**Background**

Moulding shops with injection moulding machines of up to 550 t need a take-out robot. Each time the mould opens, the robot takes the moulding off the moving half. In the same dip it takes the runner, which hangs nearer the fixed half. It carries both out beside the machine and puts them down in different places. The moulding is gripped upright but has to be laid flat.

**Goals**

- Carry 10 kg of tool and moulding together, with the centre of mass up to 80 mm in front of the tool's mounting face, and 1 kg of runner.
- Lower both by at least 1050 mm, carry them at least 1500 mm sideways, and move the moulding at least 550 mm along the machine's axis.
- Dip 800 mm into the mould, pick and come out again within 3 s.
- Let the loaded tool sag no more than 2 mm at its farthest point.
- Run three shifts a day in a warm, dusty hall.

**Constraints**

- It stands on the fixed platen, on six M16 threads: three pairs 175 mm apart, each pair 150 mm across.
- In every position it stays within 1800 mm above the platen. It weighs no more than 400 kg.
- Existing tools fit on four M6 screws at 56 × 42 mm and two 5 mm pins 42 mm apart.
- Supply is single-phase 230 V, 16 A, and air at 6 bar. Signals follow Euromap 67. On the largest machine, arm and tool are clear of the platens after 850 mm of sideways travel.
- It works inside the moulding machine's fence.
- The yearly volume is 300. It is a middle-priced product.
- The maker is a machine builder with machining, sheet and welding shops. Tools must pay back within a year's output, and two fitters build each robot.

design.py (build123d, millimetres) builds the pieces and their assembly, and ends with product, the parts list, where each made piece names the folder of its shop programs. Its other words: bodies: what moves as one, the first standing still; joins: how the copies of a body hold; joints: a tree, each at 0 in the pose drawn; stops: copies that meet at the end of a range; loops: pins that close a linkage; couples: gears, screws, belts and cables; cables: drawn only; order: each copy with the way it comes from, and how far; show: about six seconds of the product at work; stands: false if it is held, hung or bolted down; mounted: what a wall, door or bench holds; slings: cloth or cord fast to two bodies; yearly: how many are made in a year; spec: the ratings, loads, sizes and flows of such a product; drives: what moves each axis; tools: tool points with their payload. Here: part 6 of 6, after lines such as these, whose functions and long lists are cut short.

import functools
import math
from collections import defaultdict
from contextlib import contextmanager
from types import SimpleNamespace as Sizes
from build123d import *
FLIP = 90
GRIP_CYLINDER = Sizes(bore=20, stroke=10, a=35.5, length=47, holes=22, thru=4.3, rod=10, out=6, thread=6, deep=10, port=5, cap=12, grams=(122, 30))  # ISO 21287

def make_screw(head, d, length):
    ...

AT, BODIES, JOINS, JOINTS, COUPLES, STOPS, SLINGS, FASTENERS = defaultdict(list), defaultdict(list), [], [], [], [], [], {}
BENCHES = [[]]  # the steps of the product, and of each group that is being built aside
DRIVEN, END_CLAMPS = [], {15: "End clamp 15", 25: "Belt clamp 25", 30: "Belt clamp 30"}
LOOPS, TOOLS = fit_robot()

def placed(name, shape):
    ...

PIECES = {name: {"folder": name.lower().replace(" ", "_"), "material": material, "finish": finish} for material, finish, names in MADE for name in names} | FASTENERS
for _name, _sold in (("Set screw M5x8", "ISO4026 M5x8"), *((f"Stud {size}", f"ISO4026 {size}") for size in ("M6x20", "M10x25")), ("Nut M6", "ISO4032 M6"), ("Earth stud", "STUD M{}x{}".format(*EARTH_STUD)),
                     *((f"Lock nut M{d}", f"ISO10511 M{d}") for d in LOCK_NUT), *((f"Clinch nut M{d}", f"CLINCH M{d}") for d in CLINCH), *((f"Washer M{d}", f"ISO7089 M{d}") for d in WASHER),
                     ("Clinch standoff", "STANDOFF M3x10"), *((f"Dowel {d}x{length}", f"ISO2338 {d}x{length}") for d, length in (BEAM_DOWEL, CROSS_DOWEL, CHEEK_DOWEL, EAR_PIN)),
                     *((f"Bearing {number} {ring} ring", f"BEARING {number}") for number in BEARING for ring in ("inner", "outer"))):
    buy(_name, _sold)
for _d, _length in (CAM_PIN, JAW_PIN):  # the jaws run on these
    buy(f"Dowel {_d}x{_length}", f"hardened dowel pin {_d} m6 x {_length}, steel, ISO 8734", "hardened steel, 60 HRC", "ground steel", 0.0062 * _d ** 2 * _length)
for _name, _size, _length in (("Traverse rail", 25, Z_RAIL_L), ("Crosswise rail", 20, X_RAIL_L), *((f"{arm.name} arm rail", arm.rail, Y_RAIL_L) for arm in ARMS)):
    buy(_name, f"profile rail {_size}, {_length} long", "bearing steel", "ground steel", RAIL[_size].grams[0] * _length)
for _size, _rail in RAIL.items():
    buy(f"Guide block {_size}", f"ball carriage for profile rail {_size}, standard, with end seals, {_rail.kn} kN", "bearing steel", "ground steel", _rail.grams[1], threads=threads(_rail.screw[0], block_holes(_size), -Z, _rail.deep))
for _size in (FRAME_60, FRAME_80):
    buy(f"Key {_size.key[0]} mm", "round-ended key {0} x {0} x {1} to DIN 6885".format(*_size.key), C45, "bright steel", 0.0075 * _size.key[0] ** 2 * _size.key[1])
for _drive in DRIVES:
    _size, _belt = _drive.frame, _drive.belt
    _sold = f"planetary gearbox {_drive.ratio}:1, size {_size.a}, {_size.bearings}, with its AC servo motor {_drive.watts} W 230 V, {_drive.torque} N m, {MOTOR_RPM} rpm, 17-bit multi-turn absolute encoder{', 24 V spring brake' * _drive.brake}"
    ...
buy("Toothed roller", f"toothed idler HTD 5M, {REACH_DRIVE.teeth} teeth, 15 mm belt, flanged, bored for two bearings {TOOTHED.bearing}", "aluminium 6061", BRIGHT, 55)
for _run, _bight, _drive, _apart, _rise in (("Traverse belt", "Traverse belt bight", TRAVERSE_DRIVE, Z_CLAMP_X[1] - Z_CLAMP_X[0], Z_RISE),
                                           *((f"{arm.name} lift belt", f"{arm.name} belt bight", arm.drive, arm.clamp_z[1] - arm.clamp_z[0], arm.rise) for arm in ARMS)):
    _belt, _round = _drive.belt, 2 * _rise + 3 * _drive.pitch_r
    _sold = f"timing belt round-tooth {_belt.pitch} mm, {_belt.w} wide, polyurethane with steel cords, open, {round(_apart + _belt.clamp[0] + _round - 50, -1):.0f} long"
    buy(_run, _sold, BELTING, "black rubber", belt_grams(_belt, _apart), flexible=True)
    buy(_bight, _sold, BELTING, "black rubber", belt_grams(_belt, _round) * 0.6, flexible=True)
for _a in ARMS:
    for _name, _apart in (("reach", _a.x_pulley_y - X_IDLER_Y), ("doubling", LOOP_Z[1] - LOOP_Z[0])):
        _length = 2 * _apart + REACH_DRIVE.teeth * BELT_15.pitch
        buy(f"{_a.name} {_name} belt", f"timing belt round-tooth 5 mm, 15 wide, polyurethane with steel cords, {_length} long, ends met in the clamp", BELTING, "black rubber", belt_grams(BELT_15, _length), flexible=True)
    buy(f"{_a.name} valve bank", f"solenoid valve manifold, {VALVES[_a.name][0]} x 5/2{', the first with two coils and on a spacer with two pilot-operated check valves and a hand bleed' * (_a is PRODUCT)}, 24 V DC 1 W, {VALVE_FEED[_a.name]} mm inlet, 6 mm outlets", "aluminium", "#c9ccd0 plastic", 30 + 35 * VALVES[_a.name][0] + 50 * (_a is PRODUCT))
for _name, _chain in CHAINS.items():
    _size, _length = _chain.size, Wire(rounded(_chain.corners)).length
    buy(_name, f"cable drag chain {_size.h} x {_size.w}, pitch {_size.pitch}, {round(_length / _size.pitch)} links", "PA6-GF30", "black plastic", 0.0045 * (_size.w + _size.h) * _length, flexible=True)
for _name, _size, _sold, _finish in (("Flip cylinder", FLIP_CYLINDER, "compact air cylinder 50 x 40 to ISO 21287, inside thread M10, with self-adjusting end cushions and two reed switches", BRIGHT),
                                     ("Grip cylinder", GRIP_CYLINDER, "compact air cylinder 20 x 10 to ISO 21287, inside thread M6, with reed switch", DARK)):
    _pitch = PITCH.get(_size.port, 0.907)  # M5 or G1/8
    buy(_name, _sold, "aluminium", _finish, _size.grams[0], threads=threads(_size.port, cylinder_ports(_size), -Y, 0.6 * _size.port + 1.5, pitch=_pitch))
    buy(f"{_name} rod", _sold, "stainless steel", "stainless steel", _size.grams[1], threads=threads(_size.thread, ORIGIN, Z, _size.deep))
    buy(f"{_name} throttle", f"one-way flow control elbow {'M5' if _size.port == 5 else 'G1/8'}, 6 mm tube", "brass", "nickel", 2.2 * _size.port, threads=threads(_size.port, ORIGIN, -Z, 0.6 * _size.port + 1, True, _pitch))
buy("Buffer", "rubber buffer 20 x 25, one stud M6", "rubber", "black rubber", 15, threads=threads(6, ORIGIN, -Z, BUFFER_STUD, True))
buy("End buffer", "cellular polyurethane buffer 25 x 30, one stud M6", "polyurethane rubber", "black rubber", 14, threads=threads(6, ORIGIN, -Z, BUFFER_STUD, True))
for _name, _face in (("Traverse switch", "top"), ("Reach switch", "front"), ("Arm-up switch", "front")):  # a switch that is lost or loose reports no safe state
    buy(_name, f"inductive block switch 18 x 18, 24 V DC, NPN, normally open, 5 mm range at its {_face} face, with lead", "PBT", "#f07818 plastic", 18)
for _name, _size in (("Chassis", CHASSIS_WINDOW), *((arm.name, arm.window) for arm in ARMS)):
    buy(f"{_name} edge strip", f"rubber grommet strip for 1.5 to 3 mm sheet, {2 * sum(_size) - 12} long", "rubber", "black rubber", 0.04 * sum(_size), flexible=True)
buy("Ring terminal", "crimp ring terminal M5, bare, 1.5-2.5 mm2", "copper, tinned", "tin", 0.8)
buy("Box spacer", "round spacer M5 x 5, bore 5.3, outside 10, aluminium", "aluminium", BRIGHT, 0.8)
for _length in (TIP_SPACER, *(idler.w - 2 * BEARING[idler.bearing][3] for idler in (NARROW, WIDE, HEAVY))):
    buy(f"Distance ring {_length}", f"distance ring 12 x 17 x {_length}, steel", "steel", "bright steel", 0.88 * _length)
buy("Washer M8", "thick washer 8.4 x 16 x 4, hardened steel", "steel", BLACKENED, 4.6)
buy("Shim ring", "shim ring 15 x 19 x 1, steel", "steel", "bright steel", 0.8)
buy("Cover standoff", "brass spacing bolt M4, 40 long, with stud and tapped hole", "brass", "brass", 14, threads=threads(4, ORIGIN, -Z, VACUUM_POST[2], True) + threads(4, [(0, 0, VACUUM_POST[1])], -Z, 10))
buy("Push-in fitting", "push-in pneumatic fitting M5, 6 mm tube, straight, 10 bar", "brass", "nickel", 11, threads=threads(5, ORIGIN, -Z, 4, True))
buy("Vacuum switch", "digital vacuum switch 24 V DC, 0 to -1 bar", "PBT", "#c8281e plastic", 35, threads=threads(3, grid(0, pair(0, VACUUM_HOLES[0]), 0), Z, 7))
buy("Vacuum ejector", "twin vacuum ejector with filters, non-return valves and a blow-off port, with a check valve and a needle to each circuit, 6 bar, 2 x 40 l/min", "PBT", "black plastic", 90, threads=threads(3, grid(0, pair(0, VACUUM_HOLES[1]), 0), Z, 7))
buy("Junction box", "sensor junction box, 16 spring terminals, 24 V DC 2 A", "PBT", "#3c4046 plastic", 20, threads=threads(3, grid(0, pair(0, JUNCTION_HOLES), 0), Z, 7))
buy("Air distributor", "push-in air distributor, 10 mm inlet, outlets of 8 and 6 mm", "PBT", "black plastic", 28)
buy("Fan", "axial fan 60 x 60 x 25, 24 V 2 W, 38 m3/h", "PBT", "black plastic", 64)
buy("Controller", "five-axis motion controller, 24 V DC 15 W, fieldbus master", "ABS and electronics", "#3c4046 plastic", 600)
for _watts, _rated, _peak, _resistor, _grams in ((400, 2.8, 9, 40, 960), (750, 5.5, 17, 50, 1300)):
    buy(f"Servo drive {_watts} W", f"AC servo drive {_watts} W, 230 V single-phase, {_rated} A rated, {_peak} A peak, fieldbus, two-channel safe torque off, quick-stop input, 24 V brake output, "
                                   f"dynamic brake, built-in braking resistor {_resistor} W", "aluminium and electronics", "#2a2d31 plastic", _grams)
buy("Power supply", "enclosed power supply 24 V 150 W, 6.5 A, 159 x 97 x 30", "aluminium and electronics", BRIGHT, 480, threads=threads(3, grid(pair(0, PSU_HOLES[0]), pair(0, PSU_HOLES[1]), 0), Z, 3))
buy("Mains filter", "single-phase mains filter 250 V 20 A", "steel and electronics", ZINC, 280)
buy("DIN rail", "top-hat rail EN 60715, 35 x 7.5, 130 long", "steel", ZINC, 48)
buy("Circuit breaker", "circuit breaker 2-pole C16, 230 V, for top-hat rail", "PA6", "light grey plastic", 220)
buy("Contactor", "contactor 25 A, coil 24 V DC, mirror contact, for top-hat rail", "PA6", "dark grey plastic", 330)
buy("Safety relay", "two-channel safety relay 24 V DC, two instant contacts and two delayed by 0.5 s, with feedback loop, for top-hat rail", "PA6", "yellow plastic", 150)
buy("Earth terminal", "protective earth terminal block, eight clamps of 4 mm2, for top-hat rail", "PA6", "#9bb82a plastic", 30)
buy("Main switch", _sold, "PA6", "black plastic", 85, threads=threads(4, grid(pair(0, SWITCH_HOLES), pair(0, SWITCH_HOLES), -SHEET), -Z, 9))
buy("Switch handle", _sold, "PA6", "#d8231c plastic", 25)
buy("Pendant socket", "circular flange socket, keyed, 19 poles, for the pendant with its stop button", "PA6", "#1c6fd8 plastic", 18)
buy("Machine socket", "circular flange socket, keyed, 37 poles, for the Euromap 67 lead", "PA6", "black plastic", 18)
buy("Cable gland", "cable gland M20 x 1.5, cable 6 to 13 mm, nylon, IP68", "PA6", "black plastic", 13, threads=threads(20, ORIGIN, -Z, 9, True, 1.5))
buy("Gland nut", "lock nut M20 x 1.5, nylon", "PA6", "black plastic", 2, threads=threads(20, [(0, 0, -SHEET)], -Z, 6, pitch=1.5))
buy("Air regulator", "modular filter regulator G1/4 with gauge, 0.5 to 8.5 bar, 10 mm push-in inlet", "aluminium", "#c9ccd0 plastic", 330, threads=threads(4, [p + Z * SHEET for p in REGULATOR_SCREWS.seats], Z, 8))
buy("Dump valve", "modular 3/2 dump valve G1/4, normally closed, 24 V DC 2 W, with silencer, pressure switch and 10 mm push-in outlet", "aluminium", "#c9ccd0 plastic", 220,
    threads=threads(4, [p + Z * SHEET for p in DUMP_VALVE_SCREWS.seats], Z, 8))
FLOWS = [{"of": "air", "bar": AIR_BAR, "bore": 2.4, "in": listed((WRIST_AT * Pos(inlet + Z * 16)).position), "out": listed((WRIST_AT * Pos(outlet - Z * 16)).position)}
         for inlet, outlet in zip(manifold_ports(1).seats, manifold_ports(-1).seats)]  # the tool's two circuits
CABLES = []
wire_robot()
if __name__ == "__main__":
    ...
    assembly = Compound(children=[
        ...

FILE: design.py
        *placed("Cap screw M4x8", make_screw("ISO4762", 4, 8)),  # Cap screw M4x8
        *placed("Cap screw M4x10", make_screw("ISO4762", 4, 10)),  # Cap screw M4x10
        *placed("Cap screw M4x12", make_screw("ISO4762", 4, 12)),  # Cap screw M4x12
        *placed("Cap screw M4x14", make_screw("ISO4762", 4, 14)),  # Cap screw M4x14
        *placed("Cap screw M4x16", make_screw("ISO4762", 4, 16)),  # Cap screw M4x16
        *placed("Cap screw M4x20", make_screw("ISO4762", 4, 20)),  # Cap screw M4x20
        *placed("Cap screw M4x25", make_screw("ISO4762", 4, 25)),  # Cap screw M4x25
        *placed("Cap screw M4x30", make_screw("ISO4762", 4, 30)),  # Cap screw M4x30
        *placed("Cap screw M4x60", make_screw("ISO4762", 4, 60)),  # Cap screw M4x60
        *placed("Cap screw M5x10", make_screw("ISO4762", 5, 10)),  # Cap screw M5x10
        *placed("Cap screw M5x12", make_screw("ISO4762", 5, 12)),  # Cap screw M5x12
        *placed("Cap screw M5x14", make_screw("ISO4762", 5, 14)),  # Cap screw M5x14
        *placed("Cap screw M5x16", make_screw("ISO4762", 5, 16)),  # Cap screw M5x16
        *placed("Cap screw M5x20", make_screw("ISO4762", 5, 20)),  # Cap screw M5x20
        *placed("Cap screw M5x25", make_screw("ISO4762", 5, 25)),  # Cap screw M5x25
        *placed("Cap screw M5x30", make_screw("ISO4762", 5, 30)),  # Cap screw M5x30
        *placed("Cap screw M5x35", make_screw("ISO4762", 5, 35)),  # Cap screw M5x35
        *placed("Cap screw M6x16", make_screw("ISO4762", 6, 16)),  # Cap screw M6x16
        *placed("Cap screw M6x20", make_screw("ISO4762", 6, 20)),  # Cap screw M6x20
        *placed("Cap screw M6x25", make_screw("ISO4762", 6, 25)),  # Cap screw M6x25
        *placed("Cap screw M6x30", make_screw("ISO4762", 6, 30)),  # Cap screw M6x30
        *placed("Cap screw M6x40", make_screw("ISO4762", 6, 40)),  # Cap screw M6x40
        *placed("Cap screw M6x55", make_screw("ISO4762", 6, 55)),  # Cap screw M6x55
        *placed("Cap screw M6x110", make_screw("ISO4762", 6, 110)),  # Cap screw M6x110
        *placed("Cap screw M8x20", make_screw("ISO4762", 8, 20)),  # Cap screw M8x20
        *placed("Cap screw M8x35", make_screw("ISO4762", 8, 35)),  # Cap screw M8x35
        *placed("Cap screw M8x40", make_screw("ISO4762", 8, 40)),  # Cap screw M8x40
        *placed("Cap screw M8x50", make_screw("ISO4762", 8, 50)),  # Cap screw M8x50
        *placed("Cap screw M8x60", make_screw("ISO4762", 8, 60)),  # Cap screw M8x60
        *placed("Cap screw M8x65", make_screw("ISO4762", 8, 65)),  # Cap screw M8x65
        *placed("Cap screw M10x35", make_screw("ISO4762", 10, 35)),  # Cap screw M10x35
        *placed("Cap screw M12x20", make_screw("ISO4762", 12, 20)),  # Cap screw M12x20
        *placed("Countersunk screw M3x12", make_screw("ISO10642", 3, 12)),  # Countersunk screw M3x12
        *placed("Countersunk screw M5x16", make_screw("ISO10642", 5, 16)),  # Countersunk screw M5x16
        *placed("Countersunk screw M5x35", make_screw("ISO10642", 5, 35)),  # Countersunk screw M5x35
        *placed("Hexagon screw M6x50", make_screw("ISO4017", 6, 50)),  # Hexagon screw M6x50
        *placed("Hexagon screw M6x60", make_screw("ISO4017", 6, 60)),  # Hexagon screw M6x60
    ])

product = {
    "name": "Five-axis servo take-out robot with two telescopic arms",
    "yearly": 300,
    "pieces": PIECES,
    "bodies": dict(BODIES),
    "joins": JOINS,
    "joints": JOINTS,
    "stops": STOPS,
    "loops": LOOPS,
    "couples": COUPLES,
    "slings": SLINGS,
    "drives": DRIVEN,
    "tools": TOOLS,
    "cables": CABLES,
    "order": BENCHES[0],
    "show": [
        {"move": {"product reach": -330, "runner reach": -200}, "seconds": 0.5},
        {"move": {"product lift": -420, "runner lift": -420}, "seconds": 0.7},
        {"move": {"product reach": -420, "runner reach": -140, "runner grip": GRIP_CYLINDER.stroke}, "seconds": 0.4},
        {"move": {"product reach": -350, "runner reach": -190}, "seconds": 0.3},
        {"move": {"product lift": 0, "runner lift": 0}, "seconds": 0.7},
        {"move": {"traverse": 1300, "wrist flip": FLIP}, "seconds": 1.0},
        {"move": {"product lift": -330, "runner grip": 0}, "seconds": 0.7},
        {"move": {"product lift": 0}, "seconds": 0.6},
        {"move": {"traverse": 0, "wrist flip": 0, "product reach": 0, "runner reach": 0}, "seconds": 1.1},
    ],
    "stands": False,  # it is bolted to the moulding machine, and works inside that machine's fence, so its belts run open
    "mounted": ["Base foot-1"],
    "spec": {"grams": 350_000,
             "volts": 230, "flows": FLOWS},
}
